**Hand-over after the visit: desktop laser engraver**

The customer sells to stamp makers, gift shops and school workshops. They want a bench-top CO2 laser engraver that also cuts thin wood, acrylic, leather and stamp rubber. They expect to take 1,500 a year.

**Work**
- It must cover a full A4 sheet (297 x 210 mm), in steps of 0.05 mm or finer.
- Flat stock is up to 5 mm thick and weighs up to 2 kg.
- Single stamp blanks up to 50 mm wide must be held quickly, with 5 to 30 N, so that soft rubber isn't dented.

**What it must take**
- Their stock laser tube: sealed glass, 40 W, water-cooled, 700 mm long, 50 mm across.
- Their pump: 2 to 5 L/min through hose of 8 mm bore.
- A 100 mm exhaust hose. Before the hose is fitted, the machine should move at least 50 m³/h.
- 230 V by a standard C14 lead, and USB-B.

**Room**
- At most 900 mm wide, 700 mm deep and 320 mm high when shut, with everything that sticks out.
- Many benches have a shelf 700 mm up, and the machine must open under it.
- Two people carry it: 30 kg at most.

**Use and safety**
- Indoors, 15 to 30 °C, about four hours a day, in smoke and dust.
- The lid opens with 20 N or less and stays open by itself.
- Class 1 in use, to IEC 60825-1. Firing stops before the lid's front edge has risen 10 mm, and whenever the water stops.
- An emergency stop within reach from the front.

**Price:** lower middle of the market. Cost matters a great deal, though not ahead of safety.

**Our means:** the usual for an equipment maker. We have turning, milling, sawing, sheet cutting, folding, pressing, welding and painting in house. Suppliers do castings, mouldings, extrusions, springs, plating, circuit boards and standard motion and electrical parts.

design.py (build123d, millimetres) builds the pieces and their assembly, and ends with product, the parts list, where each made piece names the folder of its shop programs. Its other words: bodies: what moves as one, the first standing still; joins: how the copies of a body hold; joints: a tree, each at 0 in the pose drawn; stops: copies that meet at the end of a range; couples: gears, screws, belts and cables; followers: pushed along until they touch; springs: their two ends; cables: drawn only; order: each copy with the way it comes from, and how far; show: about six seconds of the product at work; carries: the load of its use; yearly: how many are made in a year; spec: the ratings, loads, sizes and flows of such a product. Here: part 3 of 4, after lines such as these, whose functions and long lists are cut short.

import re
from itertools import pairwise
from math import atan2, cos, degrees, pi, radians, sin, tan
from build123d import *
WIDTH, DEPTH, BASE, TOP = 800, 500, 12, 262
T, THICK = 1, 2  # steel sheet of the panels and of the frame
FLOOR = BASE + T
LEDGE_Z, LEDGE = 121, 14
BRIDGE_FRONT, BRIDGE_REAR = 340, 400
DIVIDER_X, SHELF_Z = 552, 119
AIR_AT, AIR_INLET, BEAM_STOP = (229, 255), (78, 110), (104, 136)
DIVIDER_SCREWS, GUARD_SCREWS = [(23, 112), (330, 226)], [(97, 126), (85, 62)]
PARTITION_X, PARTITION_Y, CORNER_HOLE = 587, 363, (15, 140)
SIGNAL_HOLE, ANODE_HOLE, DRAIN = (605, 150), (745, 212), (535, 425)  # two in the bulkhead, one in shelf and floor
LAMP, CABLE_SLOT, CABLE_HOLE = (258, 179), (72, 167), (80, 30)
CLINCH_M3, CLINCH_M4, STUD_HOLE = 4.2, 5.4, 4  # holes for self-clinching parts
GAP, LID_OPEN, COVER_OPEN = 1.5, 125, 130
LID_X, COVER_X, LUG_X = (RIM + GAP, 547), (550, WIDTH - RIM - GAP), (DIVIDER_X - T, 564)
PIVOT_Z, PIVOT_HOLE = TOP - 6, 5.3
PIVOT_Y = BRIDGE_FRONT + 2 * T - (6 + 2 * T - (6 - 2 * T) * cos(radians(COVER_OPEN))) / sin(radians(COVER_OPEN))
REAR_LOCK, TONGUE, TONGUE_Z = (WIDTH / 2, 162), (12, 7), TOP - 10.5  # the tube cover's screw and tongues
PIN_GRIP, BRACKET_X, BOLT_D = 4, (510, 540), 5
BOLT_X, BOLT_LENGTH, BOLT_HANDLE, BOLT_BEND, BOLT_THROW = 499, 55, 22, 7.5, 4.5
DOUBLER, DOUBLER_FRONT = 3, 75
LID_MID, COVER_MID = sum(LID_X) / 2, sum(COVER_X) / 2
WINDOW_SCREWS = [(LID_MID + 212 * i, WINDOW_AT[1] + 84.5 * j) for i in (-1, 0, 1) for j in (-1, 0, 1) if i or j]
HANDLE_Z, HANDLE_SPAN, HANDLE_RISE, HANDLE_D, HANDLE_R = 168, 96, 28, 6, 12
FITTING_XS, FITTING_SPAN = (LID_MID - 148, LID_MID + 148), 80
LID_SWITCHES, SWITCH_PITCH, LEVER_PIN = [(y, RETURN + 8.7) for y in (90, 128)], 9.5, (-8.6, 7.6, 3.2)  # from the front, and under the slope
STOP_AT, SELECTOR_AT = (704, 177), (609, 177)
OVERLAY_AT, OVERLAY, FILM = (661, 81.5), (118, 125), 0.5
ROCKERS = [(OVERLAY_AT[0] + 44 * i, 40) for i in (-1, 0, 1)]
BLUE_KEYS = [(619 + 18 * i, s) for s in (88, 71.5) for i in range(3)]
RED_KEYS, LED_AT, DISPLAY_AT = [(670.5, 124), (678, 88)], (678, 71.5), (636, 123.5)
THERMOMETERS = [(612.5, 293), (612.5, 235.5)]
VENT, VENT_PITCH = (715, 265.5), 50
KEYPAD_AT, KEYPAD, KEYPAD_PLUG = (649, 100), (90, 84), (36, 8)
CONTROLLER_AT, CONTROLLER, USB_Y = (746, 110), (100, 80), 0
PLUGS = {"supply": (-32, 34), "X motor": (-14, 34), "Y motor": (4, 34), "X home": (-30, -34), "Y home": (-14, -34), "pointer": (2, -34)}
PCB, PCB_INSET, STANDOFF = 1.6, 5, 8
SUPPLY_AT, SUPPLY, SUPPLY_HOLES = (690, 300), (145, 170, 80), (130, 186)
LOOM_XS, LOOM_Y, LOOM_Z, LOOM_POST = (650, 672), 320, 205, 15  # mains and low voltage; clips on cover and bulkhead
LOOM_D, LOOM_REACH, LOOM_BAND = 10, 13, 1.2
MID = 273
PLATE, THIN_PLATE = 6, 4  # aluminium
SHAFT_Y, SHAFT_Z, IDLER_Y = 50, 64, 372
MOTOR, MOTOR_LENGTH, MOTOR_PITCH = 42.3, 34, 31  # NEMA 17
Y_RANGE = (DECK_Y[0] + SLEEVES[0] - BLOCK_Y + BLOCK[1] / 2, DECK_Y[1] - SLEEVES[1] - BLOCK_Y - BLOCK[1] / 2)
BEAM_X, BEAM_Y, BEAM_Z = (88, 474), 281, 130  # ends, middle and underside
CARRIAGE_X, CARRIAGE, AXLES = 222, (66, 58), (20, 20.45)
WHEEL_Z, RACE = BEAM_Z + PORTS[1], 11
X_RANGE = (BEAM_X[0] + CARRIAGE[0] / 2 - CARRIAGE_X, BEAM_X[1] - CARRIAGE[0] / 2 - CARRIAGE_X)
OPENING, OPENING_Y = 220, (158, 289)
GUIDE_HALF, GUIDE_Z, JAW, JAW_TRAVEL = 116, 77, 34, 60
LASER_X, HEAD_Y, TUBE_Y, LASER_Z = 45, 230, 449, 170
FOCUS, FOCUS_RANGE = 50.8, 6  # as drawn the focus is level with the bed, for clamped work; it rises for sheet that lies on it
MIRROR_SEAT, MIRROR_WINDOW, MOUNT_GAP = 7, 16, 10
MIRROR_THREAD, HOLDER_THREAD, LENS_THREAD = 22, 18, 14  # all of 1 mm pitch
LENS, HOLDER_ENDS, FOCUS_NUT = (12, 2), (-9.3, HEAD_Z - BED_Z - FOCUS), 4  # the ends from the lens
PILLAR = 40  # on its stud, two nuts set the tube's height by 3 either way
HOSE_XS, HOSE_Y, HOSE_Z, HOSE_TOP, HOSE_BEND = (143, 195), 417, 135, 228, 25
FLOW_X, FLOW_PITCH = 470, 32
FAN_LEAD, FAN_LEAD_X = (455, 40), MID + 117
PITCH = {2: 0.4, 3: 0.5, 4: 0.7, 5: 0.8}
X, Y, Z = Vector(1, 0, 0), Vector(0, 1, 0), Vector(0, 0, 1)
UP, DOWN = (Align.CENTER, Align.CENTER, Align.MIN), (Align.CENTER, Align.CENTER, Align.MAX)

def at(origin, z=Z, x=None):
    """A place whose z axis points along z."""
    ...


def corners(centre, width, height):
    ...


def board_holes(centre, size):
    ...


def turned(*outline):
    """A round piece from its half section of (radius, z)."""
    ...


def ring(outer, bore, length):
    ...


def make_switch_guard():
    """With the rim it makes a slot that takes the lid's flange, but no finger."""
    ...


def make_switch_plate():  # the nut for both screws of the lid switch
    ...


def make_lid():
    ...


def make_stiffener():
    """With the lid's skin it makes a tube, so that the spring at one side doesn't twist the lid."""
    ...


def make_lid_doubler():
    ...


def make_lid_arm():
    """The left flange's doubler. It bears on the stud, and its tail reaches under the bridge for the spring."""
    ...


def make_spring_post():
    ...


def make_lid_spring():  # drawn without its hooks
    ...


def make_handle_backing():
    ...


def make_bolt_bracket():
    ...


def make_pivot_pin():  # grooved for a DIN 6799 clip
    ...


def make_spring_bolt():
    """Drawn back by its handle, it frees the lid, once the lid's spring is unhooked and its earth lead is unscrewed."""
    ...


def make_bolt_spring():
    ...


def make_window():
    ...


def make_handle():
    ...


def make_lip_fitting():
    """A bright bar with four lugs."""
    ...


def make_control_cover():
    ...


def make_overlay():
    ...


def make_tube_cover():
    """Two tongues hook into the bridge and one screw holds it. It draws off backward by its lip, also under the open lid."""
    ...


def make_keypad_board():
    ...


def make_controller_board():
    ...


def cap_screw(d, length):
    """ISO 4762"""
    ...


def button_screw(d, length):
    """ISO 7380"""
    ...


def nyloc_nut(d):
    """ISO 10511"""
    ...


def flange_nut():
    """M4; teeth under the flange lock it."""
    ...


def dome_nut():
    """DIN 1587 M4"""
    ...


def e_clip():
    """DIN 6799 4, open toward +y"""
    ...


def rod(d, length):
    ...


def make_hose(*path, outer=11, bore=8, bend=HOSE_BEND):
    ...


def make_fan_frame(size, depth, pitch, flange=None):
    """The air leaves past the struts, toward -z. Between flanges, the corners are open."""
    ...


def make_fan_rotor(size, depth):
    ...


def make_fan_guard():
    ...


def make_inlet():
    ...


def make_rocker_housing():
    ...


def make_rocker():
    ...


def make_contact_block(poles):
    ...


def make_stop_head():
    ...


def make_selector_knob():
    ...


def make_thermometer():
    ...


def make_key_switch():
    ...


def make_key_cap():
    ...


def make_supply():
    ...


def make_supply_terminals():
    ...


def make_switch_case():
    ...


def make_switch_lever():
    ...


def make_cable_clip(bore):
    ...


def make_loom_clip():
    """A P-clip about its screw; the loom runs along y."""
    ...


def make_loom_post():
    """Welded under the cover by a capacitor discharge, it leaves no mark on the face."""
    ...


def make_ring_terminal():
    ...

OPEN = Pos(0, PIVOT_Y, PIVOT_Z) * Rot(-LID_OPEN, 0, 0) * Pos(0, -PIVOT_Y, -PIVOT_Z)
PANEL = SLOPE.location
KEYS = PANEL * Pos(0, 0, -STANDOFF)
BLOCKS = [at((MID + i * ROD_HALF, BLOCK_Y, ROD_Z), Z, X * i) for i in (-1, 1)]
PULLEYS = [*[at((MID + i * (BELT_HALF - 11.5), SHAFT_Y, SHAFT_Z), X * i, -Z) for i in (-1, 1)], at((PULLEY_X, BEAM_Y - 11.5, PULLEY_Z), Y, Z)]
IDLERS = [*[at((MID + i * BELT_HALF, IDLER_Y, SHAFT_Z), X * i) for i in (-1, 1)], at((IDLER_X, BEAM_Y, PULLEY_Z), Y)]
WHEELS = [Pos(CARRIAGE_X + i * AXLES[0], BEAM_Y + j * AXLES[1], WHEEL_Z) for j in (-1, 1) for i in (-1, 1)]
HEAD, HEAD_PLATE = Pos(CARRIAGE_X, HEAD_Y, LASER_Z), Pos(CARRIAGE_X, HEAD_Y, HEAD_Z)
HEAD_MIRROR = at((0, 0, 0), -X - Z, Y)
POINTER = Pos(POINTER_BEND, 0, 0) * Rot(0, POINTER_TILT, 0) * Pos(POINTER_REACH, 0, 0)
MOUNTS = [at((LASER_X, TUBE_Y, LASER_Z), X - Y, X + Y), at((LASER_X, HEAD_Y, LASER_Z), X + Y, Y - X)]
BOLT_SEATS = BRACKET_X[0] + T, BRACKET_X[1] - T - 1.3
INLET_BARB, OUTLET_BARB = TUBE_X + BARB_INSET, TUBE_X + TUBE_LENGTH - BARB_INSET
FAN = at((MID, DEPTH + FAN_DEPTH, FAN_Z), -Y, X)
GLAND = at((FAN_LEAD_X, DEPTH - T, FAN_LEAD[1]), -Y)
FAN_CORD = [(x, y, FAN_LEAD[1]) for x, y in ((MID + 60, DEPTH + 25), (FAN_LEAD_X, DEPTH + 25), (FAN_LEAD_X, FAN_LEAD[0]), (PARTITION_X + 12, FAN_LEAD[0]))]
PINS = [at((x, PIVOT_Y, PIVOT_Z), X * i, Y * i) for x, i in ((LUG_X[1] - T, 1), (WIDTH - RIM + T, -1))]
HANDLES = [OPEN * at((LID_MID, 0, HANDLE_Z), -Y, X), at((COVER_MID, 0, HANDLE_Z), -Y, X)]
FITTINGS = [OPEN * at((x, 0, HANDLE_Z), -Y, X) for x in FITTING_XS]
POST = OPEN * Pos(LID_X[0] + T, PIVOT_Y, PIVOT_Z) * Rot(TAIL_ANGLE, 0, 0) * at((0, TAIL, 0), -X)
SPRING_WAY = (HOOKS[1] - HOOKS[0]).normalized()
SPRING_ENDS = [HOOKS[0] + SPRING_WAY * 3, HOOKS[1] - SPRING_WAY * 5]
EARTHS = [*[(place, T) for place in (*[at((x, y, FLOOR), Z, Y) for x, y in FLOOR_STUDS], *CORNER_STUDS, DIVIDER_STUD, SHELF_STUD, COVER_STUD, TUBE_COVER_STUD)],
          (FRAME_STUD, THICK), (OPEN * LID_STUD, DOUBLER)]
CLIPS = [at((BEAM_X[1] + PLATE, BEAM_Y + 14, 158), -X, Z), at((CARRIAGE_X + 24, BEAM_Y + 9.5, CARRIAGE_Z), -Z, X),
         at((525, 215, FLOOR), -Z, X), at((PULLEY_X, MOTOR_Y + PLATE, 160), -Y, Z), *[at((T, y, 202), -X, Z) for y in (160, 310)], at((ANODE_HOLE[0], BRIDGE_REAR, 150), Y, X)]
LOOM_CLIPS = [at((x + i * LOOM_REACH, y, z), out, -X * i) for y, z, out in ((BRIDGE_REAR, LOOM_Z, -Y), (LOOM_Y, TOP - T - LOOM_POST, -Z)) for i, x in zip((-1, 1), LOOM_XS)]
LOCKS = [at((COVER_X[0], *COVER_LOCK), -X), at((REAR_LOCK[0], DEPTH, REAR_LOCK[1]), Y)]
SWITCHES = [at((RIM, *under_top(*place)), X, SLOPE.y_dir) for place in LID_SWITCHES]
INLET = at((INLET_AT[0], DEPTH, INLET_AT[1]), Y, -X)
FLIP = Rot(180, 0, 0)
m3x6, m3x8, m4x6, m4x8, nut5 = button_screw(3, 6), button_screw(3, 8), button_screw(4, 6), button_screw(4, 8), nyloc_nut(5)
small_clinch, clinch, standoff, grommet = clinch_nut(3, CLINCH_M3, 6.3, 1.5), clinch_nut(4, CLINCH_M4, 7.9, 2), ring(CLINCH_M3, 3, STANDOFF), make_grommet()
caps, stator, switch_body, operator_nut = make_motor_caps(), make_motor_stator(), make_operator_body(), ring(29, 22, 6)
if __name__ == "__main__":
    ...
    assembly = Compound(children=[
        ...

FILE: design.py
        make_hose((HOSE_XS[1], DEPTH + 50, HOSE_Z), (HOSE_XS[1], TUBE_Y, HOSE_Z), (FLOW_X - 21, TUBE_Y, HOSE_Z)),  # Return hose-1

        *[place * ring(13, 10.6, 3) for place in (*[at((FLOW_X + 24 * i, TUBE_Y, HOSE_Z), X * i) for i in (-1, 1)], *[Pos(x, TUBE_Y, LASER_Z + 18) for x in (OUTLET_BARB, INLET_BARB)])],  # Hose tie
        *[at(hole, X) * grommet for hole in ((DIVIDER_X + T, *CABLE_HOLE), (PARTITION_X, *FAN_LEAD))],  # Grommet
        *[at(hole, Y) * grommet for hole in (*[(x, DEPTH, HOSE_Z) for x in HOSE_XS], (CORNER_HOLE[0], BRIDGE_REAR, CORNER_HOLE[1]))],  # Grommet
        *[at((x, BRIDGE_REAR + T, z), Y) * grommet for x, z in (SIGNAL_HOLE, ANODE_HOLE)],  # Grommet

        Pos(*SUPPLY_AT, FLOOR) * make_supply(),  # Laser supply-1

        Pos(*SUPPLY_AT, FLOOR) * make_supply_terminals(),  # Supply terminals-1
        *[Pos(x, y, FLOOR + 1.5) * m4x6 for x, y in corners(SUPPLY_AT, *SUPPLY_HOLES)],  # Supply screw
        Pos(*CONTROLLER_AT, BASE + STANDOFF) * make_controller_board(),  # Controller board-1
        *[Pos(x, y, BASE) * standoff for x, y in board_holes(CONTROLLER_AT, CONTROLLER)],  # Standoff
        *[PANEL * Pos(x, s) * FLIP * standoff for x, s in board_holes(KEYPAD_AT, KEYPAD)],  # Standoff
        *[at((x, y, FLOOR), -Z) * standoff for x, y in board_holes(AIR_AT, BEAM_STOP)],  # Standoff
        *[at((DIVIDER_X, y, z), X) * standoff for y, z in GUARD_SCREWS],  # Standoff
        *[Pos(x, y, BASE + STANDOFF + PCB) * m3x6 for x, y in board_holes(CONTROLLER_AT, CONTROLLER)],  # Board screw
        *[KEYS * Pos(x, s, -PCB) * FLIP * m3x6 for x, s in board_holes(KEYPAD_AT, KEYPAD)],  # Board screw
        INLET * make_inlet(),  # Mains inlet-1
        *[place * Pos(0, 0, -t) * rod(STUD_HOLE, 10) for place, t in EARTHS],  # Earth stud
        *[place * make_ring_terminal() for place, _ in EARTHS],  # Earth terminal
        *[place * Pos(0, 0, 0.8) * flange_nut() for place, _ in EARTHS],  # Earth nut
        *[place * make_loom_clip() for place in LOOM_CLIPS],  # Loom clip
        *[place * Pos(0, 0, 2 * LOOM_BAND) * m4x8 for place in LOOM_CLIPS],  # Loom screw
        *[place * Pos(0, 0, -LOOM_POST) * make_loom_post() for place in LOOM_CLIPS[2:]],  # Loom post
        *[place * make_cable_clip(7) for place in CLIPS],  # Cable clip
        *[place * make_switch_case() for place in SWITCHES],  # Lid switch
        *[place * make_switch_lever() for place in SWITCHES],  # Lid switch lever
        *[place * Pos(0, 0, 6.4) * make_switch_guard() for place in SWITCHES],  # Switch guard
        *[place * Pos(i * SWITCH_PITCH / 2, 0, 6.4 + T) * cap_screw(2, 12) for place in SWITCHES for i in (-1, 1)],  # Switch screw
        *[place * Pos(0, 0, -T) * make_switch_plate() for place in SWITCHES],  # Switch plate

        Location() * make_tube_cover(),  # Tube cover-1
        *[place * make_pivot_pin() for place in PINS],  # Pivot pin
        *[place * Pos(0, 0, PIN_GRIP) * e_clip() for place in PINS],  # Clip
        *[at((x, PIVOT_Y, PIVOT_Z), X) * ring(9.5, 4.95, 1.3) for x in (BOLT_SEATS[1], BRACKET_X[1] + BOLT_THROW)],  # Bolt collar
        OPEN * make_lid(),  # Lid-1
        at((LID_X[0], PIVOT_Y, PIVOT_Z), -X) * ring(10, 5.3, 1),  # Lid washer-1
        at((LID_X[1], PIVOT_Y, PIVOT_Z), X) * ring(10, PIVOT_HOLE, 3.5),  # Lid boss-1
        OPEN * make_stiffener(),  # Stiffener-1
        OPEN * make_lid_arm(),  # Lid arm-1
        OPEN * make_lid_doubler(),  # Lid doubler-1
        POST * make_spring_post(),  # Spring post-1
        POST * Pos(0, 0, -DOUBLER) * FLIP * button_screw(4, 10),  # Spring post screw-1
        at(SPRING_ENDS[0], SPRING_WAY) * make_lid_spring(),  # Lid spring-1
        OPEN * make_bolt_bracket(),  # Bolt bracket-1
        OPEN * Pos(BOLT_X, PIVOT_Y, PIVOT_Z) * make_spring_bolt(),  # Spring bolt-1
        OPEN * at((BOLT_SEATS[0], PIVOT_Y, PIVOT_Z), X) * make_bolt_spring(),  # Bolt spring-1
        OPEN * PANEL * Pos(0, 0, -T - 3) * make_window(),  # Window-1
        *[OPEN * PANEL * Pos(x, s) * m4x8 for x, s in WINDOW_SCREWS],  # Window screw
        *[OPEN * PANEL * Pos(x, s, -T - 3) * FLIP * dome_nut() for x, s in WINDOW_SCREWS],  # Window nut
        *[place * make_handle() for place in HANDLES],  # Handle
        *[place * Pos(0, 0, -T) * make_handle_backing() for place in HANDLES],  # Handle backing
        *[place * Pos(i * HANDLE_SPAN / 2, 0, -T - THICK) * FLIP * m3x8 for place in HANDLES for i in (-1, 1)],  # Handle screw
        *[place * make_lip_fitting() for place in FITTINGS],  # Lip fitting
        *[place * Pos(i * FITTING_SPAN / 2, 0, -T) * FLIP * m3x6 for place in FITTINGS for i in (-1, 1)],  # Fitting screw

        Location() * make_control_cover(),  # Control cover-1
        PANEL * make_overlay(),  # Overlay-1
        *[PANEL * Location((x, s, FILM), 90) * make_rocker_housing() for x, s in ROCKERS],  # Rocker switch
        *[PANEL * Location((x, s, FILM), 90) * make_rocker() for x, s in ROCKERS],  # Rocker
        PANEL * Pos(*STOP_AT) * switch_body,  # Emergency stop-1
        PANEL * Pos(*STOP_AT) * make_stop_head(),  # Stop head-1
        PANEL * Pos(*STOP_AT, -T - 6) * operator_nut,  # Stop nut-1
        PANEL * Pos(*STOP_AT) * make_contact_block(1),  # Stop contacts-1
        PANEL * Pos(*SELECTOR_AT) * switch_body,  # Main switch-1
        PANEL * Pos(*SELECTOR_AT) * make_selector_knob(),  # Main switch knob-1
        PANEL * Pos(*SELECTOR_AT, -T - 6) * operator_nut,  # Main switch nut-1
        PANEL * Pos(*SELECTOR_AT) * make_contact_block(2),  # Main switch contacts-1
        *[Pos(x, y, TOP) * make_thermometer() for x, y in THERMOMETERS],  # Thermometer
        *[Pos(x, y, TOP - 2) * Box(36, 17, 2.5, align=UP) for x, y in THERMOMETERS],  # Thermometer glass
        Pos(*VENT, TOP - T - 25) * make_fan_frame(60, 25, VENT_PITCH, 4),  # Vent fan-1
        Pos(*VENT, TOP - T - 25) * make_fan_rotor(60, 25),  # Vent rotor-1
        Pos(*VENT, TOP) * make_fan_guard(),  # Fan guard-1
        *[Pos(x, y, TOP + 1.6) * button_screw(4, 12) for x, y in corners(VENT, VENT_PITCH, VENT_PITCH)],  # Vent screw
        *[at((x, y, TOP - T - 4), -Z) * nyloc_nut(4) for x, y in corners(VENT, VENT_PITCH, VENT_PITCH)],  # Vent nut
        KEYS * Pos(*KEYPAD_AT, -PCB) * make_keypad_board(),  # Keypad board-1
        *[KEYS * Pos(x, s) * make_key_switch() for x, s in BLUE_KEYS + RED_KEYS],  # Key switch
        *[KEYS * Pos(x, s) * make_key_cap() for x, s in BLUE_KEYS],  # Blue key
        *[KEYS * Pos(x, s) * make_key_cap() for x, s in RED_KEYS],  # Red key
        KEYS * Pos(*DISPLAY_AT) * Box(37.8, 19, 8.4, align=UP),  # Power display-1
        KEYS * Pos(*LED_AT) * turned((0, 0), (2.5, 0), (2.5, 8.5), (1.5, 10), (0, 10)),  # Firing LED-1
    ])


def made(name, material, finish, **more):
    return {name: {"folder": name.lower().replace(" ", "_"), "material": material, "finish": finish, **more}}


def unit(sold_as, *parts, **more):
    """A bought unit; each part is (name, material, finish, grams)."""
    return {name: {"bought": sold_as, "material": material, "finish": finish, "grams": grams, **(more if k == 0 else {})}
            for k, (name, material, finish, grams) in enumerate(parts)}


def thread(d, pitch, start, end, male=False):
    return {"male": male, "d": d, "pitch": pitch, "from": list(start), "to": list(end)}


STEEL, ALU = "steel DC01", "aluminium 6061-T6"
BLUE, GREY, ORANGE, BLACK, RED = "#4479c8 paint", "#c9d3da paint", "#c47a1c anodised aluminium", "black plastic", "#c81e28 plastic"
MOTOR_THREADS = [thread(3, 0.5, [x, y, 0], [x, y, -4.5]) for x, y in corners((0, 0), MOTOR_PITCH, MOTOR_PITCH)]
POCKET_THREAD = (0, 0, -2), (0, 0, -MIRROR_SEAT)
# Every screw on gantry, carriage, motors and shafts that has no lock nut goes in with thread lock
STANDARD = {
    "CLINCH M4": ["Clinch nut", "Panel nut", "Frame nut"], "CLINCH M3": ["Lock nut", "Sensor nut"], "STANDOFF M3x8": ["Standoff"], "STUD M4x10": ["Earth stud"],
    "DIN6799 4": ["Clip"], "NYLON M5": ["Lid washer"], "ISO2338 4x8": ["Dowel"],
    "ISO7380 M3x6": ["Y motor screw", "Board screw", "Fitting screw", "Lock screw", "Guard screw"], "ISO7380 M3x8": ["Sensor screw", "Handle screw"], "ISO7380 M3x10": ["Guide screw"],
    "ISO7380 M4x6": ["Frame screw", "Mount screw", "Supply screw", "Divider screw", "Shelf screw", "Duct screw", "Flow switch screw"],
    "ISO7380 M4x8": ["Foot screw", "Hanger screw", "Post screw", "Window screw", "Loom screw"], "ISO7380 M4x10": ["Spring post screw"], "ISO7380 M4x12": ["Vent screw"],
    "ISO7380 M5x16": ["Beam screw"], "ISO7380 M5x40": ["Front axle", "Rear axle"],
    "ISO4762 M2x12": ["Switch screw"], "ISO4762 M3x10": ["X motor screw"], "ISO4762 M3x12": ["Belt clamp screw"], "ISO4762 M3x25": ["Adjusting screw"],
    "ISO4762 M4x10": ["Rod plate screw", "Block screw"], "ISO4762 M4x14": ["Y jack screw"], "ISO4762 M4x45": ["Exhaust screw"], "ISO4762 M5x30": ["Idler screw"],
    "ISO10642 M3x8": ["Bar screw"], "ISO10642 M3x10": ["Saddle screw", "Head screw"], "ISO10642 M3x12": ["Edge screw"], "ISO10642 M4x8": ["Bed screw"],
    "ISO4026 M3x5": ["Set screw"], "ISO4026 M3x8": ["Rod set screw"], "ISO4026 M3x16": ["X jack screw"], "ISO4026 M4x8": ["Bush set screw"], "ISO4026 M4x30": ["Post stud"],
    "ISO4032 M3": ["Jam nut"], "ISO4032 M4": ["Strap nut"],
    "ISO10511 M3": ["Belt clamp nut"], "ISO10511 M4": ["Vent nut"], "ISO7040 M5": ["Idler nut", "Axle nut"], "DIN1587 M4": ["Window nut"]}
MADE = [
    (STEEL, BLUE, ["Tray", "Left side", "Right side", "Bridge", "Pivot lug", "Divider tab", "Fan plate", "Spigot"]),
    (STEEL, GREY, ["Divider", "Shelf", "Duct", "Lid", "Stiffener", "Bolt bracket", "Control cover", "Tube cover", "Frame", "Bed"]),
    (STEEL, "zinc steel", ["Belt hanger", "First mirror bracket", "Second mirror bracket", "Tube strap", "Jaw", "Switch plate", "Switch guard"]),
    (ALU, ORANGE, ["Rod plate", "Bush block", "End plate", "Left saddle", "Right saddle", "Motor plate", "Idler plate", "Carriage plate", "Head", "Lens holder", "Lens ring", "Mirror plate"]),
    ("aluminium 5052-H32", ORANGE, ["Head plate"]), ("aluminium 6063-T6", "#1c1c20 anodised aluminium", ["Beam"]), ("aluminium 6063-T6", "aluminium", ["Belt clamp", "Clamp bar"]),
    (ALU, "aluminium", ["Wheel spacer"]), ("mild steel S235", "chrome", ["Handle", "Lip fitting"]), ("mild steel S235", BLUE, ["Spring anchor", "Lid stud"]),
    ("stainless steel 303", "stainless steel", ["Pivot pin", "Cross shaft", "Guide rod", "Eccentric", "Spring post"]), ("brass C360", "brass", ["Coupling", "Mirror ring"]),
    ("spring steel", "spring steel", ["Bolt spring", "Mirror spring", "Jaw spring", "Lid spring"]), ("silicone", "clear", ["Front sleeve", "Rear sleeve"]),
    ("acrylic", "clear", ["Window"]), ("PET", "#22262b plastic", ["Overlay"]), ("FR4", "green plastic", ["Controller board", "Keypad board"]),
    (STEEL, BLUE, ["Partition", "Bay corner", "Lid rest", "Slot guard"]), (STEEL, GREY, ["Lid arm", "Lid doubler", "Handle backing"]),
    ("aluminium 5052-H32", "#1c1c20 anodised aluminium", ["Beam stop"]), ("mild steel S235", "zinc steel", ["Idler block"]), ("stainless steel 304", "stainless steel", ["Spring bolt"])]
pieces = {name: {"bought": size, **({} if size.startswith("NYLON") else {"finish": "zinc steel"})} for size, names in STANDARD.items() for name in names}
for material, finish, names in MADE:
    for name in names:
        pieces |= made(name, material, finish)
pieces["Mirror ring"]["threads"] = [thread(MIRROR_THREAD, 1, (0, 0, -3), (0, 0, -7), True)]
pieces["Mirror plate"]["threads"] = [thread(MIRROR_THREAD, 1, *POCKET_THREAD)]
pieces["Head"]["threads"] = [thread(MIRROR_THREAD, 1, *[(HEAD_MIRROR * Pos(p)).position for p in POCKET_THREAD])]
pieces["Head plate"]["threads"] = [thread(HOLDER_THREAD, 1, (0, 0, 0), (0, 0, -THIN_PLATE))]
pieces["Lens holder"]["threads"] = [thread(HOLDER_THREAD, 1, (0, 0, HOLDER_ENDS[1]), (0, 0, HOLDER_ENDS[0] + 7), True), thread(LENS_THREAD, 1, (0, 0, HOLDER_ENDS[0]), (0, 0, -1.3))]
pieces["Lens ring"]["threads"] = [thread(LENS_THREAD, 1, (0, 0, -2), (0, 0, HOLDER_ENDS[0] + 1), True)]
for axis, shaft in ("X", "shaft"), ("Y", "double shaft"):
    pieces |= unit(f"two-phase stepper, NEMA 17, 1.3 A, 0.26 N m, {shaft} 5 x 24 with a flat 20 long", (f"{axis} motor", "aluminium", "aluminium", 55),
                   (f"{axis} motor stator", "steel", "black paint", 160), (f"{axis} motor shaft", "stainless steel 303", "ground steel", 10), threads=MOTOR_THREADS)
    pieces |= unit(f"toothed belt 2 mm pitch, 6 wide, off the roll, for {axis}", (f"{axis} belt", "rubber", "black rubber", 6), flexible=True)
for name, length in ("Feed hose", 1400), ("Link hose", 360), ("Return hose", 1400):  # the metre that runs on to the tank is left off
    pieces |= unit(f"silicone hose 8 x 11, {length} long", (name, "silicone", "white rubber", length / 20), tube=11)
for name, sold_as, head, finish in (("Emergency stop", "mushroom emergency stop, 22 mm, twist release, 1 NC, 250 V 10 A", ("Stop head", "Stop nut", "Stop contacts"), RED),
                                    ("Main switch", "rotary main switch, 22 mm, 2 positions, 2 NO, 250 V 10 A", ("Main switch knob", "Main switch nut", "Main switch contacts"), BLACK)):
    pieces |= unit(sold_as, (name, "zinc", "chrome", 25), (head[0], "PA6", finish, 12), (head[1], "PA6", BLACK, 4), (head[2], "PA6", "grey plastic", 20),
                   threads=[thread(22, 1.5, (0, 0, -T), (0, 0, -16), True)])
    pieces[head[1]]["threads"] = [thread(22, 1.5, (0, 0, 0), (0, 0, 6))]

for entry in (
    unit("screw-on rubber foot 20 x 12 for M4", ("Foot", "rubber", "black rubber", 4)),
    unit("recessed LED lamp 230 V 3 W, earthed, threaded, 66 mm hole", ("Lamp bezel", "aluminium", "chrome", 60), ("Lamp lens", "PC", "white plastic", 5),
         threads=[thread(65, 1.5, (0, 0, -T), (0, 0, -24), True)]), unit("nylon ring nut M65 x 1.5", ("Lamp nut", "PA6", BLACK, 8)),
    unit("exhaust fan 120 x 38, closed corners, potted leads, 230 V 20 W, 160 m3/h", ("Exhaust fan", "aluminium", "black paint", 340), ("Exhaust rotor", "PA6", BLACK, 200)),
    unit("three-core mains cord 3 x 0.75, PVC sheath", ("Fan cord", "PVC", BLACK, 18), flexible=True),
    unit("nylon cable gland M12 x 1.5, whose cap tightens a cord clamp on 3.5 to 7 mm", ("Gland", "PA6", BLACK, 4), ("Gland nut", "PA6", BLACK, 1), threads=[thread(12, 1.5, (0, 0, 0), (0, 0, -8), True)]),
    unit("cooling fan 60 x 25, 24 V 2 W", ("Vent fan", "PBT-GF30", BLACK, 35), ("Vent rotor", "PBT-GF30", BLACK, 20)),
    unit("wire finger guard for a 60 mm fan", ("Fan guard", "steel", "chrome", 9)),
    unit("hardened chromed linear shaft 12 h6 x 380", ("Y rod", "hardened shaft steel", "chrome", 337)),
    unit("long linear ball bearing 12 x 21 x 57", ("Ball bush", "bearing steel 100Cr6", "ground steel", 80)),
    unit("oiled bronze flanged bearing 5 x 9 x 5", ("Shaft bush", "sintered bronze", "bronze", 3)),
    unit("toothed pulley, 2 mm pitch, 20 teeth, bore 5", ("Pulley", "aluminium", "aluminium", 6),
         threads=[thread(3, 0.5, (2.5, 0, 3.5), (8, 0, 3.5)), thread(3, 0.5, (0, 2.5, 3.5), (0, 8, 3.5))]),
    unit("belt idler on ball bearings, 20-tooth size, bore 5", ("Idler", "aluminium", "aluminium", 4), ("Idler race", "bearing steel 100Cr6", "ground steel", 2)),
    unit("V wheel 24 x 10 on ball bearings, bore 5", ("Wheel", "acetal (POM)", BLACK, 10), ("Wheel race", "bearing steel 100Cr6", "ground steel", 3)),
    unit("plain steel spacer 5.3 x 10 x 3.5", ("Lid boss", "mild steel S235", GREY, 1.5)), unit("steel spacer 5.2 x 8 x 5", ("X idler spacer", "steel", "zinc steel", 1)),
    unit("plastic clip bearing for a 6 mm shaft in 2 mm sheet", ("Jaw bush", "PA6", "dark grey plastic", 0.1), flexible=True),
    unit("thin panel nut M18x1, hexagon 24, 4 thick, brass", ("Focus nut", "brass", "brass", 8), threads=[thread(HOLDER_THREAD, 1, (0, 0, 0), (0, 0, FOCUS_NUT))]),
    unit("slotted optical sensor 5 V, 8 mm gap", ("Home sensor", "PC", BLACK, 2)),
    unit("zinc selenide lens 12 mm, focal length 50.8", ("Lens", "glass", "#e8b020 plastic", 1.2)),
    unit("molybdenum mirror 20 x 3", ("Mirror", "molybdenum", "chrome", 10)),
    unit("red laser pointer module of Class 1, at most 0.39 mW, 5 V, M10", ("Pointer", "aluminium", "black paint", 6), ("Pointer nut", "aluminium", "black paint", 1), threads=[thread(10, 1, (0, 0, 0), (0, 0, -10), True)]),
    unit("sealed CO2 laser tube 40 W, 700 x 50, water jacket", ("Laser tube", "glass", "clear", 750), ("Tube ends", "stainless steel 304", "stainless steel", 40)),
    unit("self-adhesive foam rubber tape 20 x 4, one turn", ("Tube pad", "foam", "black rubber", 3), flexible=True),
    unit("silicone sleeve for a 20 kV terminal pin", ("Pin sleeve", "silicone", "white rubber", 1.2)),
    unit("brass pillar M4 x 40, tapped", ("Tube post", "brass", "brass", 10), threads=[thread(4, 0.7, (0, 0, 0), (0, 0, PILLAR))]),
    unit("water flow switch, reed contact, 8 mm barbs", ("Flow switch", "PP", BLACK, 25)), unit("nylon cable tie 3 wide", ("Hose tie", "PA6", "white plastic", 0.3), flexible=True),
    unit("grommet, bore 11, for a 16 mm hole in 1 mm sheet", ("Grommet", "rubber", "black rubber", 1.5), flexible=True),
    unit("snap-in nylon plug for a 25 mm hole, head 30", ("Hole plug", "PA6", BLACK, 2)),
    unit("serrated flange nut M4, zinc plated", ("Earth nut", "steel", "zinc steel", 1.3), threads=[thread(4, 0.7, (0, 0, 0), (0, 0, 4.6))]),
    unit("push-on retaining washer for a 5 mm shaft", ("Bolt collar", "stainless spring steel 301", "stainless steel", 0.4)),
    unit("nylon P-clip 10 mm, 10 wide, M4", ("Loom clip", "PA6", BLACK, 0.9)),
    unit("tapped weld stud M4, 7.1 x 15, mild steel", ("Loom post", "mild steel S235", GREY, 4), threads=[thread(4, 0.7, (0, 0, LOOM_POST), (0, 0, LOOM_POST - 8))]),
    unit("self-adhesive nylon cable clamp for a 7 mm bundle", ("Cable clip", "PA6", BLACK, 0.5)),
    unit("self-adhesive nylon washer 3.2 x 9 x 1", ("Lock pad", "PA6", "white plastic", 0.1)),
    unit("CO2 laser power supply 230 V 400 W, 15 kV 20 mA, with outputs of 24 V 1 A and 5 V 1 A", ("Laser supply", "aluminium", "#2a86c8 paint", 1300), ("Supply terminals", "PA6", "green plastic", 30)),
    unit("snap-in C14 mains inlet, three poles, with fuse 250 V 5 A", ("Mains inlet", "PA6", BLACK, 18)), unit("crimp ring terminal for M4", ("Earth terminal", "copper", "tin", 0.5)),
    unit("lever microswitch 20 x 10, 5 A", ("Lid switch", "PBT-GF30", BLACK, 1.6), ("Lid switch lever", "stainless spring steel 301", "stainless steel", 0.2)),
    unit("red rocker switch 21 x 24, snap-in, 250 V 6 A", ("Rocker switch", "PA6", BLACK, 5), ("Rocker", "PC", "#8e1016 plastic", 2)),
    unit("LCD thermometer 48 x 28.5, snap-in, with its own cell and probe", ("Thermometer", "ABS", BLACK, 12), ("Thermometer glass", "glass", "#93a898 plastic", 3)),
    unit("tactile switch 6 x 6 with a round cap 11", ("Key switch", "PA6", BLACK, 0.2), ("Blue key", "ABS", "#55b4f0 plastic", 0.5), ("Red key", "ABS", RED, 0.5)),
    unit("three-digit LED display, 14 mm, red", ("Power display", "PC", "#6e1c26 plastic", 6)), unit("clear LED, 5 mm, 20 mA", ("Firing LED", "PC", "white plastic", 0.3)),
):
    pieces |= entry
for name, d, pitch, height in ("Pointer nut", 10, 1, 3), ("Lamp nut", 65, 1.5, 6), ("Gland nut", 12, 1.5, 5):
    pieces[name]["threads"] = [thread(d, pitch, (0, 0, 0), (0, 0, height))]


def copies(names):
    """The copies in a list such as "Beam, Wheel 1-4, Idler 3"."""
    found = [re.fullmatch(r"(.+?)(?: (\d+)-?(\d*))?", name).groups() for name in names.split(", ")]
    return [f"{name}-{k}" for name, first, last in found for k in range(int(first or 1), int(last or first or 1) + 1)]


def joined(how, piece, *others):
    return [[copies(piece)[0], other, how] for names in others for other in copies(names)]


def paired(how, first, second):
    return [[a, b, how] for a, b in zip(copies(first), copies(second))]


def put(names, way=Z, travel=40):
    return {"put": copies(names), "from": list(way), "travel": travel}


def led(names, *path):
    return {"put": copies(names), "path": [list(move) for move in path]}


def laid(names, how):
    return {"put": copies(names), "in_place": how}


def group(name, steps, *path, **more):
    """What is built aside, and its way from its place outward."""
    return [{"group": name, "steps": steps}, {"put": ["@" + name], "path": [list(move) for move in path], **more}]


def point(place, *local):
    return list((place * Pos(*local)).position)


def way(place, direction=Z):
    return (place * Pos(direction)).position - place.position


def hinge(name, on, at, axis, **more):
    return {"name": name, "type": "hinge", "on": on, "moves": name, "at": list(at), "axis": list(axis), **more}


def slide(name, on, at, axis, span, **more):
    return hinge(name, on, at, axis, range=list(span), **more) | {"type": "slide"}


def stop(joint, at, between):
    return {"joint": joint, "at": at, "between": copies(between)}


def go(x, y, seconds):
    return {"move": {"X drive": x / FEED, "Y drive": y / FEED}, "seconds": seconds}


def mount_steps(k, bracket):
    back, three = -way(MOUNTS[k - 1]), f"{3 * k - 2}-{3 * k}"
    return [put(f"Mirror plate {k}"), put(f"Mirror {k}", back), put(f"Mirror ring {k}", back), put(f"Mirror spring {three}", back),
            put(bracket, back, 50), put(f"Adjusting screw {three}", back), put(f"Jam nut {three}", -back, 10)]


def end_steps(k, plate, saddle, inward):
    pair = f"{2 * k - 1}-{2 * k}"
    return [put(f"End plate {k}"), put(plate, -inward), put(f"Edge screw {pair}", inward), put(saddle, -Z), put(f"Saddle screw {pair}", -Z)]


def idler_steps(k, spacer, out):
    return [put(spacer, out), put(f"Idler {k}, Idler race {k}", out), put(f"Idler screw {k}", out), put(f"Idler nut {k}", -out, 20)]


def earth_steps(k):
    return [put(f"Earth {part} {k}", way(EARTHS[k - 1][0]), 10) for part in ("terminal", "nut")]


FACE, LID_FACE, LID_TOP, LID_LIP = way(PANEL), way(OPEN * PANEL), way(OPEN), way(OPEN, -Y)
KEY_CAPS = [(k, f"Blue key {k}" if k <= 6 else f"Red key {k - 6}") for k in range(1, 9)]
UNDER_RIGHT_RIM = Y * 100, -X * 50, Z * 80
ORDER = [
    put("Tray"), put("Clinch nut 1-4, Standoff 9-12"), put("Clinch nut 5-8, Standoff 1-4, Earth stud 1-3", -Z), put("Clinch nut 9-10", -Y, 200),
    *group("corner", [put("Bay corner"), put("Earth stud 4", -Z), put("Earth stud 5", Y)], -X * 40),
    *group("left wall", [put("Left side"), led("Spring anchor", -Z * 20, X * 40), put("Lid stud", X)], Z * 20, -X * 40), put("Right side", X), put("Partition"),
    *group("bridge", [put("Bridge"), put("Panel nut 3-5", -Y, 10), put("Lid rest 1-2")], Z * 40), put("Pivot lug", -Y), put("Divider tab", Y),
    put("Foot 1-4", -Z), put("Foot screw 1-4", -Z), put("Beam stop", -Z), put("Guard screw 1-4", -Z), put("Mains inlet", Y), put("Hole plug", -X),
    *[step for k in (1, 2, 3, 4) for step in earth_steps(k)], led("Earth terminal 5", -Y * 100, X * 40), led("Earth nut 5", -Y * 100, X * 40),
    put("Grommet 2", X), put("Grommet 5", Y), put("Cable clip 3"), put("Cable clip 5-6", X), put("Gland", -Y), put("Gland nut", Y),
    *group("frame", [
        put("Frame"), put("Frame nut 1-4", Z, 10), put("Frame nut 5-8", Y, 10), put("Frame nut 9-12", -Y, 10), put("Frame nut 13-16", -Z), put("Sensor nut 1-2", X, 10),
        put("Earth stud 10", -Y), *earth_steps(10),
        put("Shaft bush", -X), led("Y motor, Y motor stator, Y motor shaft", -X * 30, -Z * 80), put("Y motor screw 1-4", X),
        led("Coupling", -X * 20, -Z * 80), put("Cross shaft", -X, 400), put("Set screw 4-5", -Z), put("Pulley 1", -X), put("Pulley 2", X),
        put("Set screw 1-2", -Z), put("Set screw 6", -Y), put("Set screw 7", Y),
        *idler_steps(1, "Idler block 1", -X), *idler_steps(2, "Idler block 2", X), put("Home sensor 1", -X), put("Sensor screw 1-2", -X),
        laid("Y belt 1-2", "threaded"), put("Belt hanger 1", -X), put("Belt hanger 2", X), put("Belt clamp 1-2"), put("Belt clamp screw 1-4"), put("Belt clamp nut 1-4", -Z),
        put("Rod plate 2, Rod plate 4", Y), put("Dowel 3-4, Dowel 7-8", Y), put("Rod plate screw 5-8, Y jack screw 1-2", Y), put("Y rod 1-2", Y, 400), put("Rear sleeve 1-2", -Y, 400),
        *group("left block", [put("Bush block 1"), put("Ball bush 1", Y, 70), put("Bush set screw 1", -X)], -Y * 320),
        *group("right block", [put("Bush block 2"), put("Ball bush 2", Y, 70), put("Bush set screw 2", X)], -Y * 320),
        put("Hanger screw 1-2", -X), put("Hanger screw 3-4", X), put("Front sleeve 1-2", -Y, 80), put("Rod plate 1, Rod plate 3", -Y), put("Dowel 1-2, Dowel 5-6", -Y),
        put("Rod plate screw 1-4", -Y), put("Rod set screw 1-2", -X), put("Rod set screw 3-4", X)], Y * 12, Z * 110, -Y * 90, Z * 160),
    put("Frame screw 1-4", -Z),
    *group("duct", [put("Duct"), put("Panel nut 9-10", -Z)], Z * 80, -Y * 170, Z * 180),
    *group("bed", [
        put("Clamp bar 1"), put("Guide rod 1-2", Y, 160), put("Guide screw 1-2", -Y), put("Jaw spring 1-2", Y, 170),
        *group("jaw", [put("Jaw"), put("Jaw bush 1-4", -Y, 10)], Y * 100), put("Clamp bar 2", Y), put("Guide screw 3-4", Y), put("Bed"), put("Bar screw 1-4")], Z * 210),
    put("Bed screw 1-4"),
    *group("beam", [
        put("Beam"),
        *group("carriage", [
            put("Carriage plate"), put("Wheel spacer 1-2, Eccentric 1-2", -Z), put("Front axle 1-2, Rear axle 1-2", Z, 50),
            *[put(f"Wheel {k}, Wheel race {k}", -Z) for k in (1, 2, 3, 4)],
            *group("head", [
                put("Head plate"), put("Head"), put("Head screw 1-2", -Z), put("Mirror 3", X + Z), put("Mirror ring 3", X + Z),
                *group("lens", [put("Lens holder"), put("Lens", -Z), put("Lens ring", -Z), put("Focus nut")], -Z * 30),
                put("Pointer", way(POINTER)), put("Pointer nut", -way(POINTER), 8)], -Z * 60),
            put("Axle nut 1-4", -Z), put("Cable clip 2")], -X * 200),
        *group("idler end", [*end_steps(1, "Idler plate", "Left saddle", X), *idler_steps(3, "X idler spacer", Y), put("X jack screw", X),
                             put("Home sensor 2", -Y), put("Sensor screw 3-4", -Y)], -X * 30),
        *group("motor end", [*end_steps(2, "Motor plate", "Right saddle", -X), put("X motor, X motor stator, X motor shaft", -Y), put("X motor screw 1-4", Y),
                             put("Pulley 3", Y), put("Set screw 3"), put("Set screw 8", X), put("Cable clip 4", Y)], X * 30),
        put("Beam screw 1-2", -X, 50), put("Beam screw 3-4", X, 20), put("Cable clip 1", X), laid("X belt", "threaded"), put("Belt clamp 3"), put("Belt clamp screw 5-6"),
        *group("mirror 2", mount_steps(2, "Second mirror bracket"), Z * 80), put("Mount screw 3-4", Z, 10)], Z * 15, X * 16, Z * 130),
    put("Block screw 1-6", Z, 12),
    *group("divider", [put("Divider"), put("Lock nut, Panel nut 1-2", X), put("Standoff 13-14, Earth stud 6", -X), *earth_steps(6), put("Grommet 1", X),
                       put("Lamp bezel, Lamp lens, Lock pad", -X), put("Lamp nut, Slot guard", X), put("Guard screw 5-6", X)], Z * 112, -X * 30, Z * 150,
           turn={"at": [DIVIDER_X, LEDGE + 2, 0], "axis": [0, 0, 1], "angle": -36}),
    put("Divider screw 1-2", -X, 15),
    *group("shelf", [put("Shelf"), put("Clinch nut 11-12, Lock nut 2, Panel nut 6-8", -Y, 10), put("Clinch nut 13-14, Panel nut 11-12, Earth stud 7", -Z), *earth_steps(7),
                     put("Panel nut 13-14", Y, 10), put("Tube post 1-4"), put("Post screw 1-4", -Z), put("Post stud 1-4"), put("Strap nut 1-4"),
                     put("Flow switch"), put("Flow switch screw 1-2")], Z * 160),
    put("Shelf screw 1-6", Y), put("Duct screw 1-2"), put("Grommet 3-4, Grommet 6-7", Y),
    *group("mirror 1", mount_steps(1, "First mirror bracket"), X * 30, Z * 160), put("Mount screw 1-2", Z, 10), put("Tube strap 1-2"),
    *group("tube", [put("Laser tube, Tube ends"), put("Pin sleeve 1-2"), laid("Tube pad 1-2", "wound")], Z * 130),
    put("Tube strap 3-4"), put("Strap nut 5-8"), laid("Feed hose, Link hose, Return hose", "threaded"), laid("Hose tie 1-4", "tied"),
    put("Exhaust fan, Exhaust rotor", Y), *group("spigot", [put("Fan plate"), put("Spigot", Y)], Y * 70), put("Exhaust screw 1-4", Y, 70), laid("Fan cord", "threaded"),
    put("Lid switch 1-2, Lid switch lever 1-2", X), led("Switch plate 1-2", -Z * 20, X * 40), put("Switch guard 1-2", X), put("Switch screw 1-4", X),
    led("Laser supply, Supply terminals", Z * 15, -Y * 70, Z * 250), led("Supply screw 1-4", Z * 100, -Y * 70, Z * 160),
    led("Controller board", Z * 5, -X * 40, Z * 250), led("Board screw 1-4", Z * 20, -X * 40, Z * 250),
    led("Loom clip 1-2, Cable clip 7", -Y * 90, Z * 120), led("Loom screw 1-2", -Y * 90, Z * 120),
    *group("controls", [
        put("Control cover"), put("Handle backing 2", Y, 10), put("Standoff 5-8", FACE), put("Loom post 1-2", -Z), put("Earth stud 8", Y), *earth_steps(8),
        put("Loom clip 3-4", -Z), put("Loom screw 3-4", -Z),
        put("Handle 2", -Y), put("Handle screw 3-4", Y, 15), put("Overlay", FACE), *[put(f"Rocker switch {k}, Rocker {k}", FACE) for k in (1, 2, 3)],
        put("Emergency stop, Stop head", FACE), put("Stop nut", -FACE), put("Stop contacts", -FACE),
        put("Main switch, Main switch knob", FACE), put("Main switch nut", -FACE), put("Main switch contacts", -FACE),
        *[put(f"Thermometer {k}, Thermometer glass {k}") for k in (1, 2)], put("Vent fan, Vent rotor", -Z), put("Fan guard"), put("Vent screw 1-4"),
        *[led(f"Vent nut {k}", -Z * 7, X * x + Y * y) for k, (x, y) in enumerate(corners((0, 0), 24, 24), 1)],
        *group("keypad", [put("Keypad board"), put("Power display, Firing LED", FACE), *[put(f"Key switch {k}, {cap}", FACE) for k, cap in KEY_CAPS]], -FACE * 40),
        put("Board screw 5-8", -FACE)], Z * 160),
    led("Pivot pin 1", -X * 7.5, -Z * 16, X * 226 - Z * 26, *UNDER_RIGHT_RIM), led("Clip 1", -Z * 30, X * 218, *UNDER_RIGHT_RIM),
    led("Pivot pin 2", X * 8, -Z * 16, X * 6, *UNDER_RIGHT_RIM), led("Clip 2", -Z * 16, X * 18, *UNDER_RIGHT_RIM), put("Lock screw", -X),
    *group("tube cover", [put("Tube cover"), put("Earth stud 9", -X), *earth_steps(9)], Y * 20, Z * 120), put("Lock screw 2", Y),
    put("Lid washer", X),
    # The lid comes onto its stud with the right corner raised over the lug.
    *group("lid", [
        put("Lid"), put("Lid arm, Lid doubler", -LID_TOP), put("Stiffener, Bolt bracket", -LID_TOP), put("Lid boss", X), put("Handle backing 1", -LID_LIP, 10),
        put("Earth stud 11", -X), *earth_steps(11), put("Window", -LID_FACE, 20), put("Window screw 1-8", LID_FACE), put("Window nut 1-8", -LID_FACE, 15),
        put("Handle 1, Lip fitting 1-2", LID_LIP), put("Handle screw 1-2, Fitting screw 1-4", -LID_LIP, 12)], X * 8, Z * 60,
           turn={"at": [LID_X[0] + 2, PIVOT_Y, PIVOT_Z], "axis": [0, 1, 0], "angle": -2.2}),
    put("Bolt collar 1-2", -LID_TOP), put("Bolt spring", -LID_TOP), put("Spring bolt", -X, 60),
    led("Spring post", -Z * 20, X * 40, Z * 60), put("Spring post screw", X), led("Lid spring", -Z * 30, X * 45, Z * 80),
]

BODIES = {
    "cabinet": "Tray",
    "lid": "Lid, Stiffener, Lid arm, Lid doubler, Spring post, Spring post screw, Bolt bracket, Bolt spring, Lid boss, Window, Window screw 1-8, "
           "Window nut 1-8, Handle 1, Handle backing 1, Handle screw 1-2, Lip fitting 1-2, Fitting screw 1-4, Earth stud 11, Earth terminal 11, Earth nut 11",
    "control cover": "Control cover, Handle 2, Handle backing 2, Handle screw 3-4, Overlay, Rocker switch 1-3, Emergency stop, Stop nut, Stop contacts, Main switch, "
                     "Main switch nut, Main switch contacts, Thermometer 1-2, Thermometer glass 1-2, Vent fan, Fan guard, Vent screw 1-4, Vent nut 1-4, Keypad board, "
                     "Key switch 1-8, Power display, Firing LED, Standoff 5-8, Board screw 5-8, Earth stud 8, Earth terminal 8, Earth nut 8, Loom post 1-2, Loom clip 3-4, Loom screw 3-4",
    "tube cover": "Tube cover, Earth stud 9, Earth terminal 9, Earth nut 9", "bolt": "Spring bolt, Bolt collar 1-2",
    "front lock": "Lock screw 1", "rear lock": "Lock screw 2", **{f"switch lever {k}": f"Lid switch lever {k}" for k in (1, 2)},
    **{f"key {k}": cap for k, cap in KEY_CAPS}, **{f"rocker {k}": f"Rocker {k}" for k in (1, 2, 3)},
    "stop button": "Stop head", "main switch": "Main switch knob", "vent fan": "Vent rotor", "exhaust fan": "Exhaust rotor",
    "gantry": "Bush block 1-2, Ball bush 1-2, Bush set screw 1-2, Belt hanger 1-2, Hanger screw 1-4, Belt clamp 1-2, Belt clamp screw 1-4, Belt clamp nut 1-4, Beam, End plate 1-2, "
              "Beam screw 1-4, Left saddle, Right saddle, Saddle screw 1-4, Block screw 1-6, Idler plate, Motor plate, Edge screw 1-4, X motor, X motor stator, X motor screw 1-4, "
              "X belt, Idler race 3, X idler spacer, Idler screw 3, Idler nut 3, Home sensor 2, Sensor screw 3-4, Second mirror bracket, Mirror plate 2, Mirror 2, Mirror ring 2, "
              "Mirror spring 4-6, Adjusting screw 4-6, Jam nut 4-6, Mount screw 3-4, X jack screw, Cable clip 1, Cable clip 4",
    "carriage": "Carriage plate, Wheel race 1-4, Wheel spacer 1-2, Eccentric 1-2, Front axle 1-2, Rear axle 1-2, Axle nut 1-4, Belt clamp 3, Belt clamp screw 5-6, "
                "Head plate, Head, Head screw 1-2, Pointer, Pointer nut, Mirror 3, Mirror ring 3, Cable clip 2",
    "focus": "Lens holder, Lens, Lens ring", "focus lock": "Focus nut",
    **{f"wheel {k}": f"Wheel {k}" for k in (1, 2, 3, 4)},
    "Y drive": "Y motor shaft, Coupling, Cross shaft, Pulley 1-2, Set screw 1-2, Set screw 4-7", "X drive": "X motor shaft, Pulley 3, Set screw 3, Set screw 8",
    "left idler": "Idler 1", "right idler": "Idler 2", "X idler": "Idler 3", "jaw": "Jaw, Jaw bush 1-4"}
FEED, UNSCREW, FOCUS_TURN = 20 * 2 / 360, 14 * 360, FOCUS_RANGE * 360  # mm of belt a degree; degrees
PIVOT = LID_MID, PIVOT_Y, PIVOT_Z

JOINTS = [
    hinge("lid", "cabinet", PIVOT, X, range=[0, LID_OPEN], holds_by="hand"),
    hinge("bolt", "lid", PIVOT, -X, range={"slide": [0, BOLT_THROW], "turn": [-15, 60]}, holds_by="hand") | {"type": "turn-slide"},
    *[hinge(f"switch lever {k}", "cabinet", point(place, *LEVER_PIN), -X, range=[0, 10.5]) for k, place in enumerate(SWITCHES, 1)],
    *[hinge(name, "cabinet", place.position, way(place), range=[0, UNSCREW], pitch=PITCH[3], comes_out=True) | {"type": "screw"} for name, place in zip(("front lock", "rear lock"), LOCKS)],
    hinge("control cover", "cabinet", (COVER_MID, PIVOT_Y, PIVOT_Z), -X, range=[0, COVER_OPEN], after={"front lock": UNSCREW}, holds_by=copies("Control cover, Lock screw 1")),
    slide("tube cover", "cabinet", (WIDTH / 2, BRIDGE_REAR, TONGUE_Z), Y, (0, 120), comes_out=True, after={"rear lock": UNSCREW}, holds_by=copies("Tube cover, Lock screw 2")),
    slide("stop button", "control cover", point(PANEL, *STOP_AT), -FACE, (0, 5), holds_by=copies("Stop head, Emergency stop")),
    hinge("main switch", "control cover", point(PANEL, *SELECTOR_AT), -FACE, range=[0, 90], holds_by=copies("Main switch knob, Main switch")),
    *[slide(f"key {k}", "control cover", point(KEYS, *place), -FACE, (0, 0.3)) for k, place in enumerate(BLUE_KEYS + RED_KEYS, 1)],
    *[hinge(f"rocker {k}", "control cover", point(PANEL, *place, FILM + 0.5), -X, range=[0, 20], holds_by=copies(f"Rocker {k}, Rocker switch {k}"))
      for k, place in enumerate(ROCKERS, 1)],
    hinge("vent fan", "control cover", (*VENT, TOP), Z), hinge("exhaust fan", "cabinet", FAN.position, Y),
    hinge("Y drive", "cabinet", (MID, SHAFT_Y, SHAFT_Z), -X, range=[y / FEED for y in Y_RANGE]),
    hinge("left idler", "cabinet", IDLERS[0].position, -X), hinge("right idler", "cabinet", IDLERS[1].position, -X),
    slide("gantry", "cabinet", BLOCKS[1].position, Y, Y_RANGE),
    hinge("X drive", "gantry", PULLEYS[2].position, Y, range=[x / FEED for x in X_RANGE]), hinge("X idler", "gantry", IDLERS[2].position, Y),
    slide("carriage", "gantry", (CARRIAGE_X, BEAM_Y, WHEEL_Z), X, X_RANGE),
    *[hinge(f"wheel {k}", "carriage", place.position, Z) for k, place in enumerate(WHEELS, 1)],
    hinge("focus", "carriage", HEAD.position, Z, range=[0, FOCUS_TURN], pitch=1, after={"focus lock": FOCUS_TURN}, holds_by=copies("Focus nut, Head plate")) | {"type": "screw"},
    hinge("focus lock", "focus", HEAD.position, -Z, range=[0, FOCUS_TURN], pitch=1) | {"type": "screw"},
    slide("jaw", "cabinet", (MID, OPENING_Y[1], GUIDE_Z), -Y, (0, JAW_TRAVEL))]


def cable(d, colour, *route):
    """A route of points in the cabinet, or of (body, point)."""
    bodies, points = zip(*[p if isinstance(p[0], str) else ("cabinet", p) for p in route])
    points = [Vector(p) for p in points]
    ways = [(b - a).normalized() for a, b in zip(points[:1] + points, points[1:] + points[-1:])]
    return {"d": d, "finish": colour + " plastic", "through": [[body, list(p), list(w)] for body, p, w in zip(bodies, points, ways)]}


def under(place, along, depth):
    """To a terminal under the control cover's slope."""
    return [("control cover", point(PANEL, place[0], place[1] + along, -z)) for z in (depth + 15, depth)]


def loom(bundle, k=None):
    """Wire k, or the sleeve, of the mains (0) or low-voltage (1) bundle. From a clip on the bulkhead it hangs in a loop, clear of the hinge's edges, to a clip under the cover."""
    u, v = (3 * cos(2 * pi * k / 7), 3 * sin(2 * pi * k / 7)) if k is not None else (0, 0)
    eye = LOOM_D / 2 + LOOM_BAND
    x, y, z, aside = LOOM_XS[bundle] + u, BRIDGE_REAR - eye + v, TOP - T - LOOM_POST - eye + v, 48 * bundle - 24
    loop = [(x, y, LOOM_Z + 5), (x, y - 2, 160), (x, BRIDGE_REAR - 30, 135 - v), (x, BRIDGE_REAR - 50 - v, 165), *[("control cover", (x, LOOM_Y + s, z - drop)) for s, drop in ((24, 12), (0, 0))]]
    return loop if k is None else [(x + aside, y - 45, 112), (x + aside, y - 22, 165), (x + aside, y - 8, LOOM_Z), (x + aside / 2, y, LOOM_Z + 20), *loop, ("control cover", (x, LOOM_Y - 55, z - 12))]


def through(middle, direction, k, count, reach=18, off=2.5):
    """The way of one of several wires through a grommet or clip."""
    place = at(middle, direction) * Rot(0, 0, 360 * k / count)
    return [point(place, off, 0, z) for z in (-reach, 0, reach)]


def earth(k, body="cabinet"):
    """From a ring terminal outward."""
    return [(body, point(EARTHS[k - 1][0], *p)) for p in ((15, 0, 0.8), (28, 0, 8))]


def terminal(name):
    block, k = divmod(TERMINALS.index(name), 6)
    x, y = SUPPLY_AT[0] - 50 + 36 * block + 5.5 * k, SUPPLY_AT[1] - SUPPLY[1] / 2 - 10
    return [(x, y, FLOOR + 14), (x, y - 20, FLOOR + 30), (x, y - 5, FLOOR + SUPPLY[2] + 20)]


def plug(name, pin=0):
    x, y = CONTROLLER_AT[0] + PLUGS[name][0] + 2.5 * pin, CONTROLLER_AT[1] + PLUGS[name][1]
    return [(x - 10, y, 70), (x, y, BASE + STANDOFF + PCB)]


# Wiring
TERMINALS = ["L", "N", "PE", "cathode", None, None, "ground", "protect", "fire", "keypad", None, None, "24 V", "0 V"]
INLET_L, INLET_N, INLET_PE = [[point(INLET, x, y, -z) for z in (32, 60)] for x, y in ((-7, 3), (7, 3), (0, 7))]
LAMP_TAGS = [[(DIVIDER_X + x, LAMP[0] + 10 * i, LAMP[1]) for x in (45, 24)] for i in (-1, 1, 0)]
FAN_TAGS = [[(630, 430, 50), *through(FAN_CORD[3], -X, k, 3, 20, 1.2)[1:], *through((FAN_LEAD_X + 38, *FAN_LEAD), -X, k, 3, 20, 1.2)[1:],
             *through(GLAND.position - Y * 8, Y, k, 3, 16, 1.2), *through(Vector(FAN_CORD[0]) + X * 19, -X, k, 3, 20, 1.2)] for k in range(3)]
CORNER_WAYS = [through((CORNER_HOLE[0], BRIDGE_REAR, CORNER_HOLE[1]), -Y, k, 2) for k in (0, 1)]
CLIP_EYES = [point(place, 0, 0, -6) for place in CLIPS]
SWITCH_TAGS = [[(60, 404 + 3 * k, 140), *CORNER_WAYS[k], *[point(place, i, 0, -6) for place in (CLIPS[5], CLIPS[4])], *[point(SWITCHES[k], 8 * i, -y, z) for y, z in ((14, -6), (9.2, 3.2))]]
               for k, i in enumerate((-1, 1))]
FLOW_TAGS = [[(FLOW_X + 40 * i, 412, 128), (FLOW_X + 8 * i, TUBE_Y - 10, HOSE_Z)] for i in (-1, 1)]
BEHIND_SUPPLY, POLES = (640, 392, 100), [(SELECTOR_AT[0] + 5 * i, SELECTOR_AT[1]) for i in (1, -1)]
TO_TUBE = [[(660, 386, 120 + 2 * k), (612, 380, 146 + k), *through((SIGNAL_HOLE[0], BRIDGE_REAR, SIGNAL_HOLE[1]), Y, k, 4, 7)] for k in range(4)]
LOW_HOLE = [through((DIVIDER_X, *CABLE_HOLE), X, k, 6, 22, 3.2) for k in range(6)]
# The gantry's wires, in one spiral wrap, drop outboard of rod and belt and roll on the floor to a clip at mid travel.
TO_BAY = [[*[("gantry", p) for p in (*through(CLIP_EYES[3], X, k, 4, 10, 1.5), (530, 285 + k, 140))], (527 + k, 335, 60), *through(Vector(CLIP_EYES[2]) + Y * 35, -Y, k, 4, 35, 1.5),
           (524, 110, 22 + k), *LOW_HOLE[k + 2]] for k in range(4)]
PROBE_LEADS = [[("control cover", p) for p in ((x, y, TOP - 13), (x + 36, 245, TOP - 8), (LOOM_XS[1], 240, TOP - 25))] for x, y in THERMOMETERS]
BROWN, EARTH = "#6b3f22", "#9cc020"
CABLES = [
    *[cable(LOOM_D, "black", *loom(bundle)) for bundle in (0, 1)],
    # The main switch breaks both poles.
    cable(2.4, BROWN, *INLET_L, BEHIND_SUPPLY, *loom(0, 0), *under(STOP_AT, 14, 46)),
    cable(2.4, BROWN, *under(STOP_AT, -14, 46)[::-1], *under(POLES[0], -14, 46)), cable(2.4, BROWN, *terminal("L"), *loom(0, 1), *under(POLES[0], 14, 46)),
    cable(2.4, "blue", *INLET_N, BEHIND_SUPPLY, *loom(0, 5), *under(POLES[1], -14, 46)), cable(2.4, "blue", *terminal("N"), *loom(0, 6), *under(POLES[1], 14, 46)),
    cable(2, BROWN, *under(POLES[0], 14, 46)[::-1], *under(ROCKERS[0], 5, 20)), cable(2, BROWN, *under(ROCKERS[0], 5, 20)[::-1], *under(ROCKERS[1], 5, 20)),
    cable(2, BROWN, *LAMP_TAGS[0][::-1], *loom(0, 3), *under(ROCKERS[0], -5, 20)), cable(2, "blue", *terminal("N"), *LAMP_TAGS[1]),
    cable(2, BROWN, *FAN_TAGS[0][::-1], BEHIND_SUPPLY, *loom(0, 4), *under(ROCKERS[1], -5, 20)), cable(2, "blue", *terminal("N"), BEHIND_SUPPLY, *FAN_TAGS[1]),
    # The inlet's earth has a stud of its own; every panel that opens or comes out has its own wire from the welded cabinet.
    cable(2.4, EARTH, *INLET_PE, *earth(1)[::-1]), cable(2.4, EARTH, *terminal("PE"), BEHIND_SUPPLY, *earth(2)[::-1]), cable(2, EARTH, *earth(2), (690, 470, 35), *FAN_TAGS[2]),
    cable(2.4, EARTH, *earth(3), (680, 440, 70), BEHIND_SUPPLY, *loom(0, 2)[:-1], ("control cover", (632, 306, 242)), *earth(8, "control cover")[::-1]),
    cable(2.4, EARTH, *earth(3), (660, 460, 30), (605, 415, 30), (600, 350, 30), (575, 200, 40), *earth(6)[::-1]), cable(2, EARTH, *earth(6), (590, 220, 130), *LAMP_TAGS[2]),
    cable(2.4, EARTH, *earth(4), (40, 430, 128), *earth(7)[::-1]),
    cable(2.4, EARTH, *earth(4), (10, 485, 135), (10, 415, 165), (10, 485, 200), (24, 470, 235), *earth(9, "tube cover")[::-1]),  # slack, so that the cover can be laid down
    cable(2.4, EARTH, *earth(5), (40, 396, 120), (70, 420, 60), *earth(10)[::-1]), cable(2.4, EARTH, *earth(5), (42, 368, 205), *earth(11, "lid")[::-1]),
    # The supply fires only while the enable rocker, both lid switches and the flow switch are all closed.
    cable(1.5, "yellow", *terminal("protect"), *loom(1, 0), *under(ROCKERS[2], 5, 20)),
    cable(1.5, "yellow", *under(ROCKERS[2], -5, 20)[::-1], *loom(1, 1)[::-1], *TO_TUBE[0], (560, 404, 140), *SWITCH_TAGS[0]),
    cable(1.5, "yellow", *SWITCH_TAGS[1][::-1], (380, 407, 135), *FLOW_TAGS[0]),
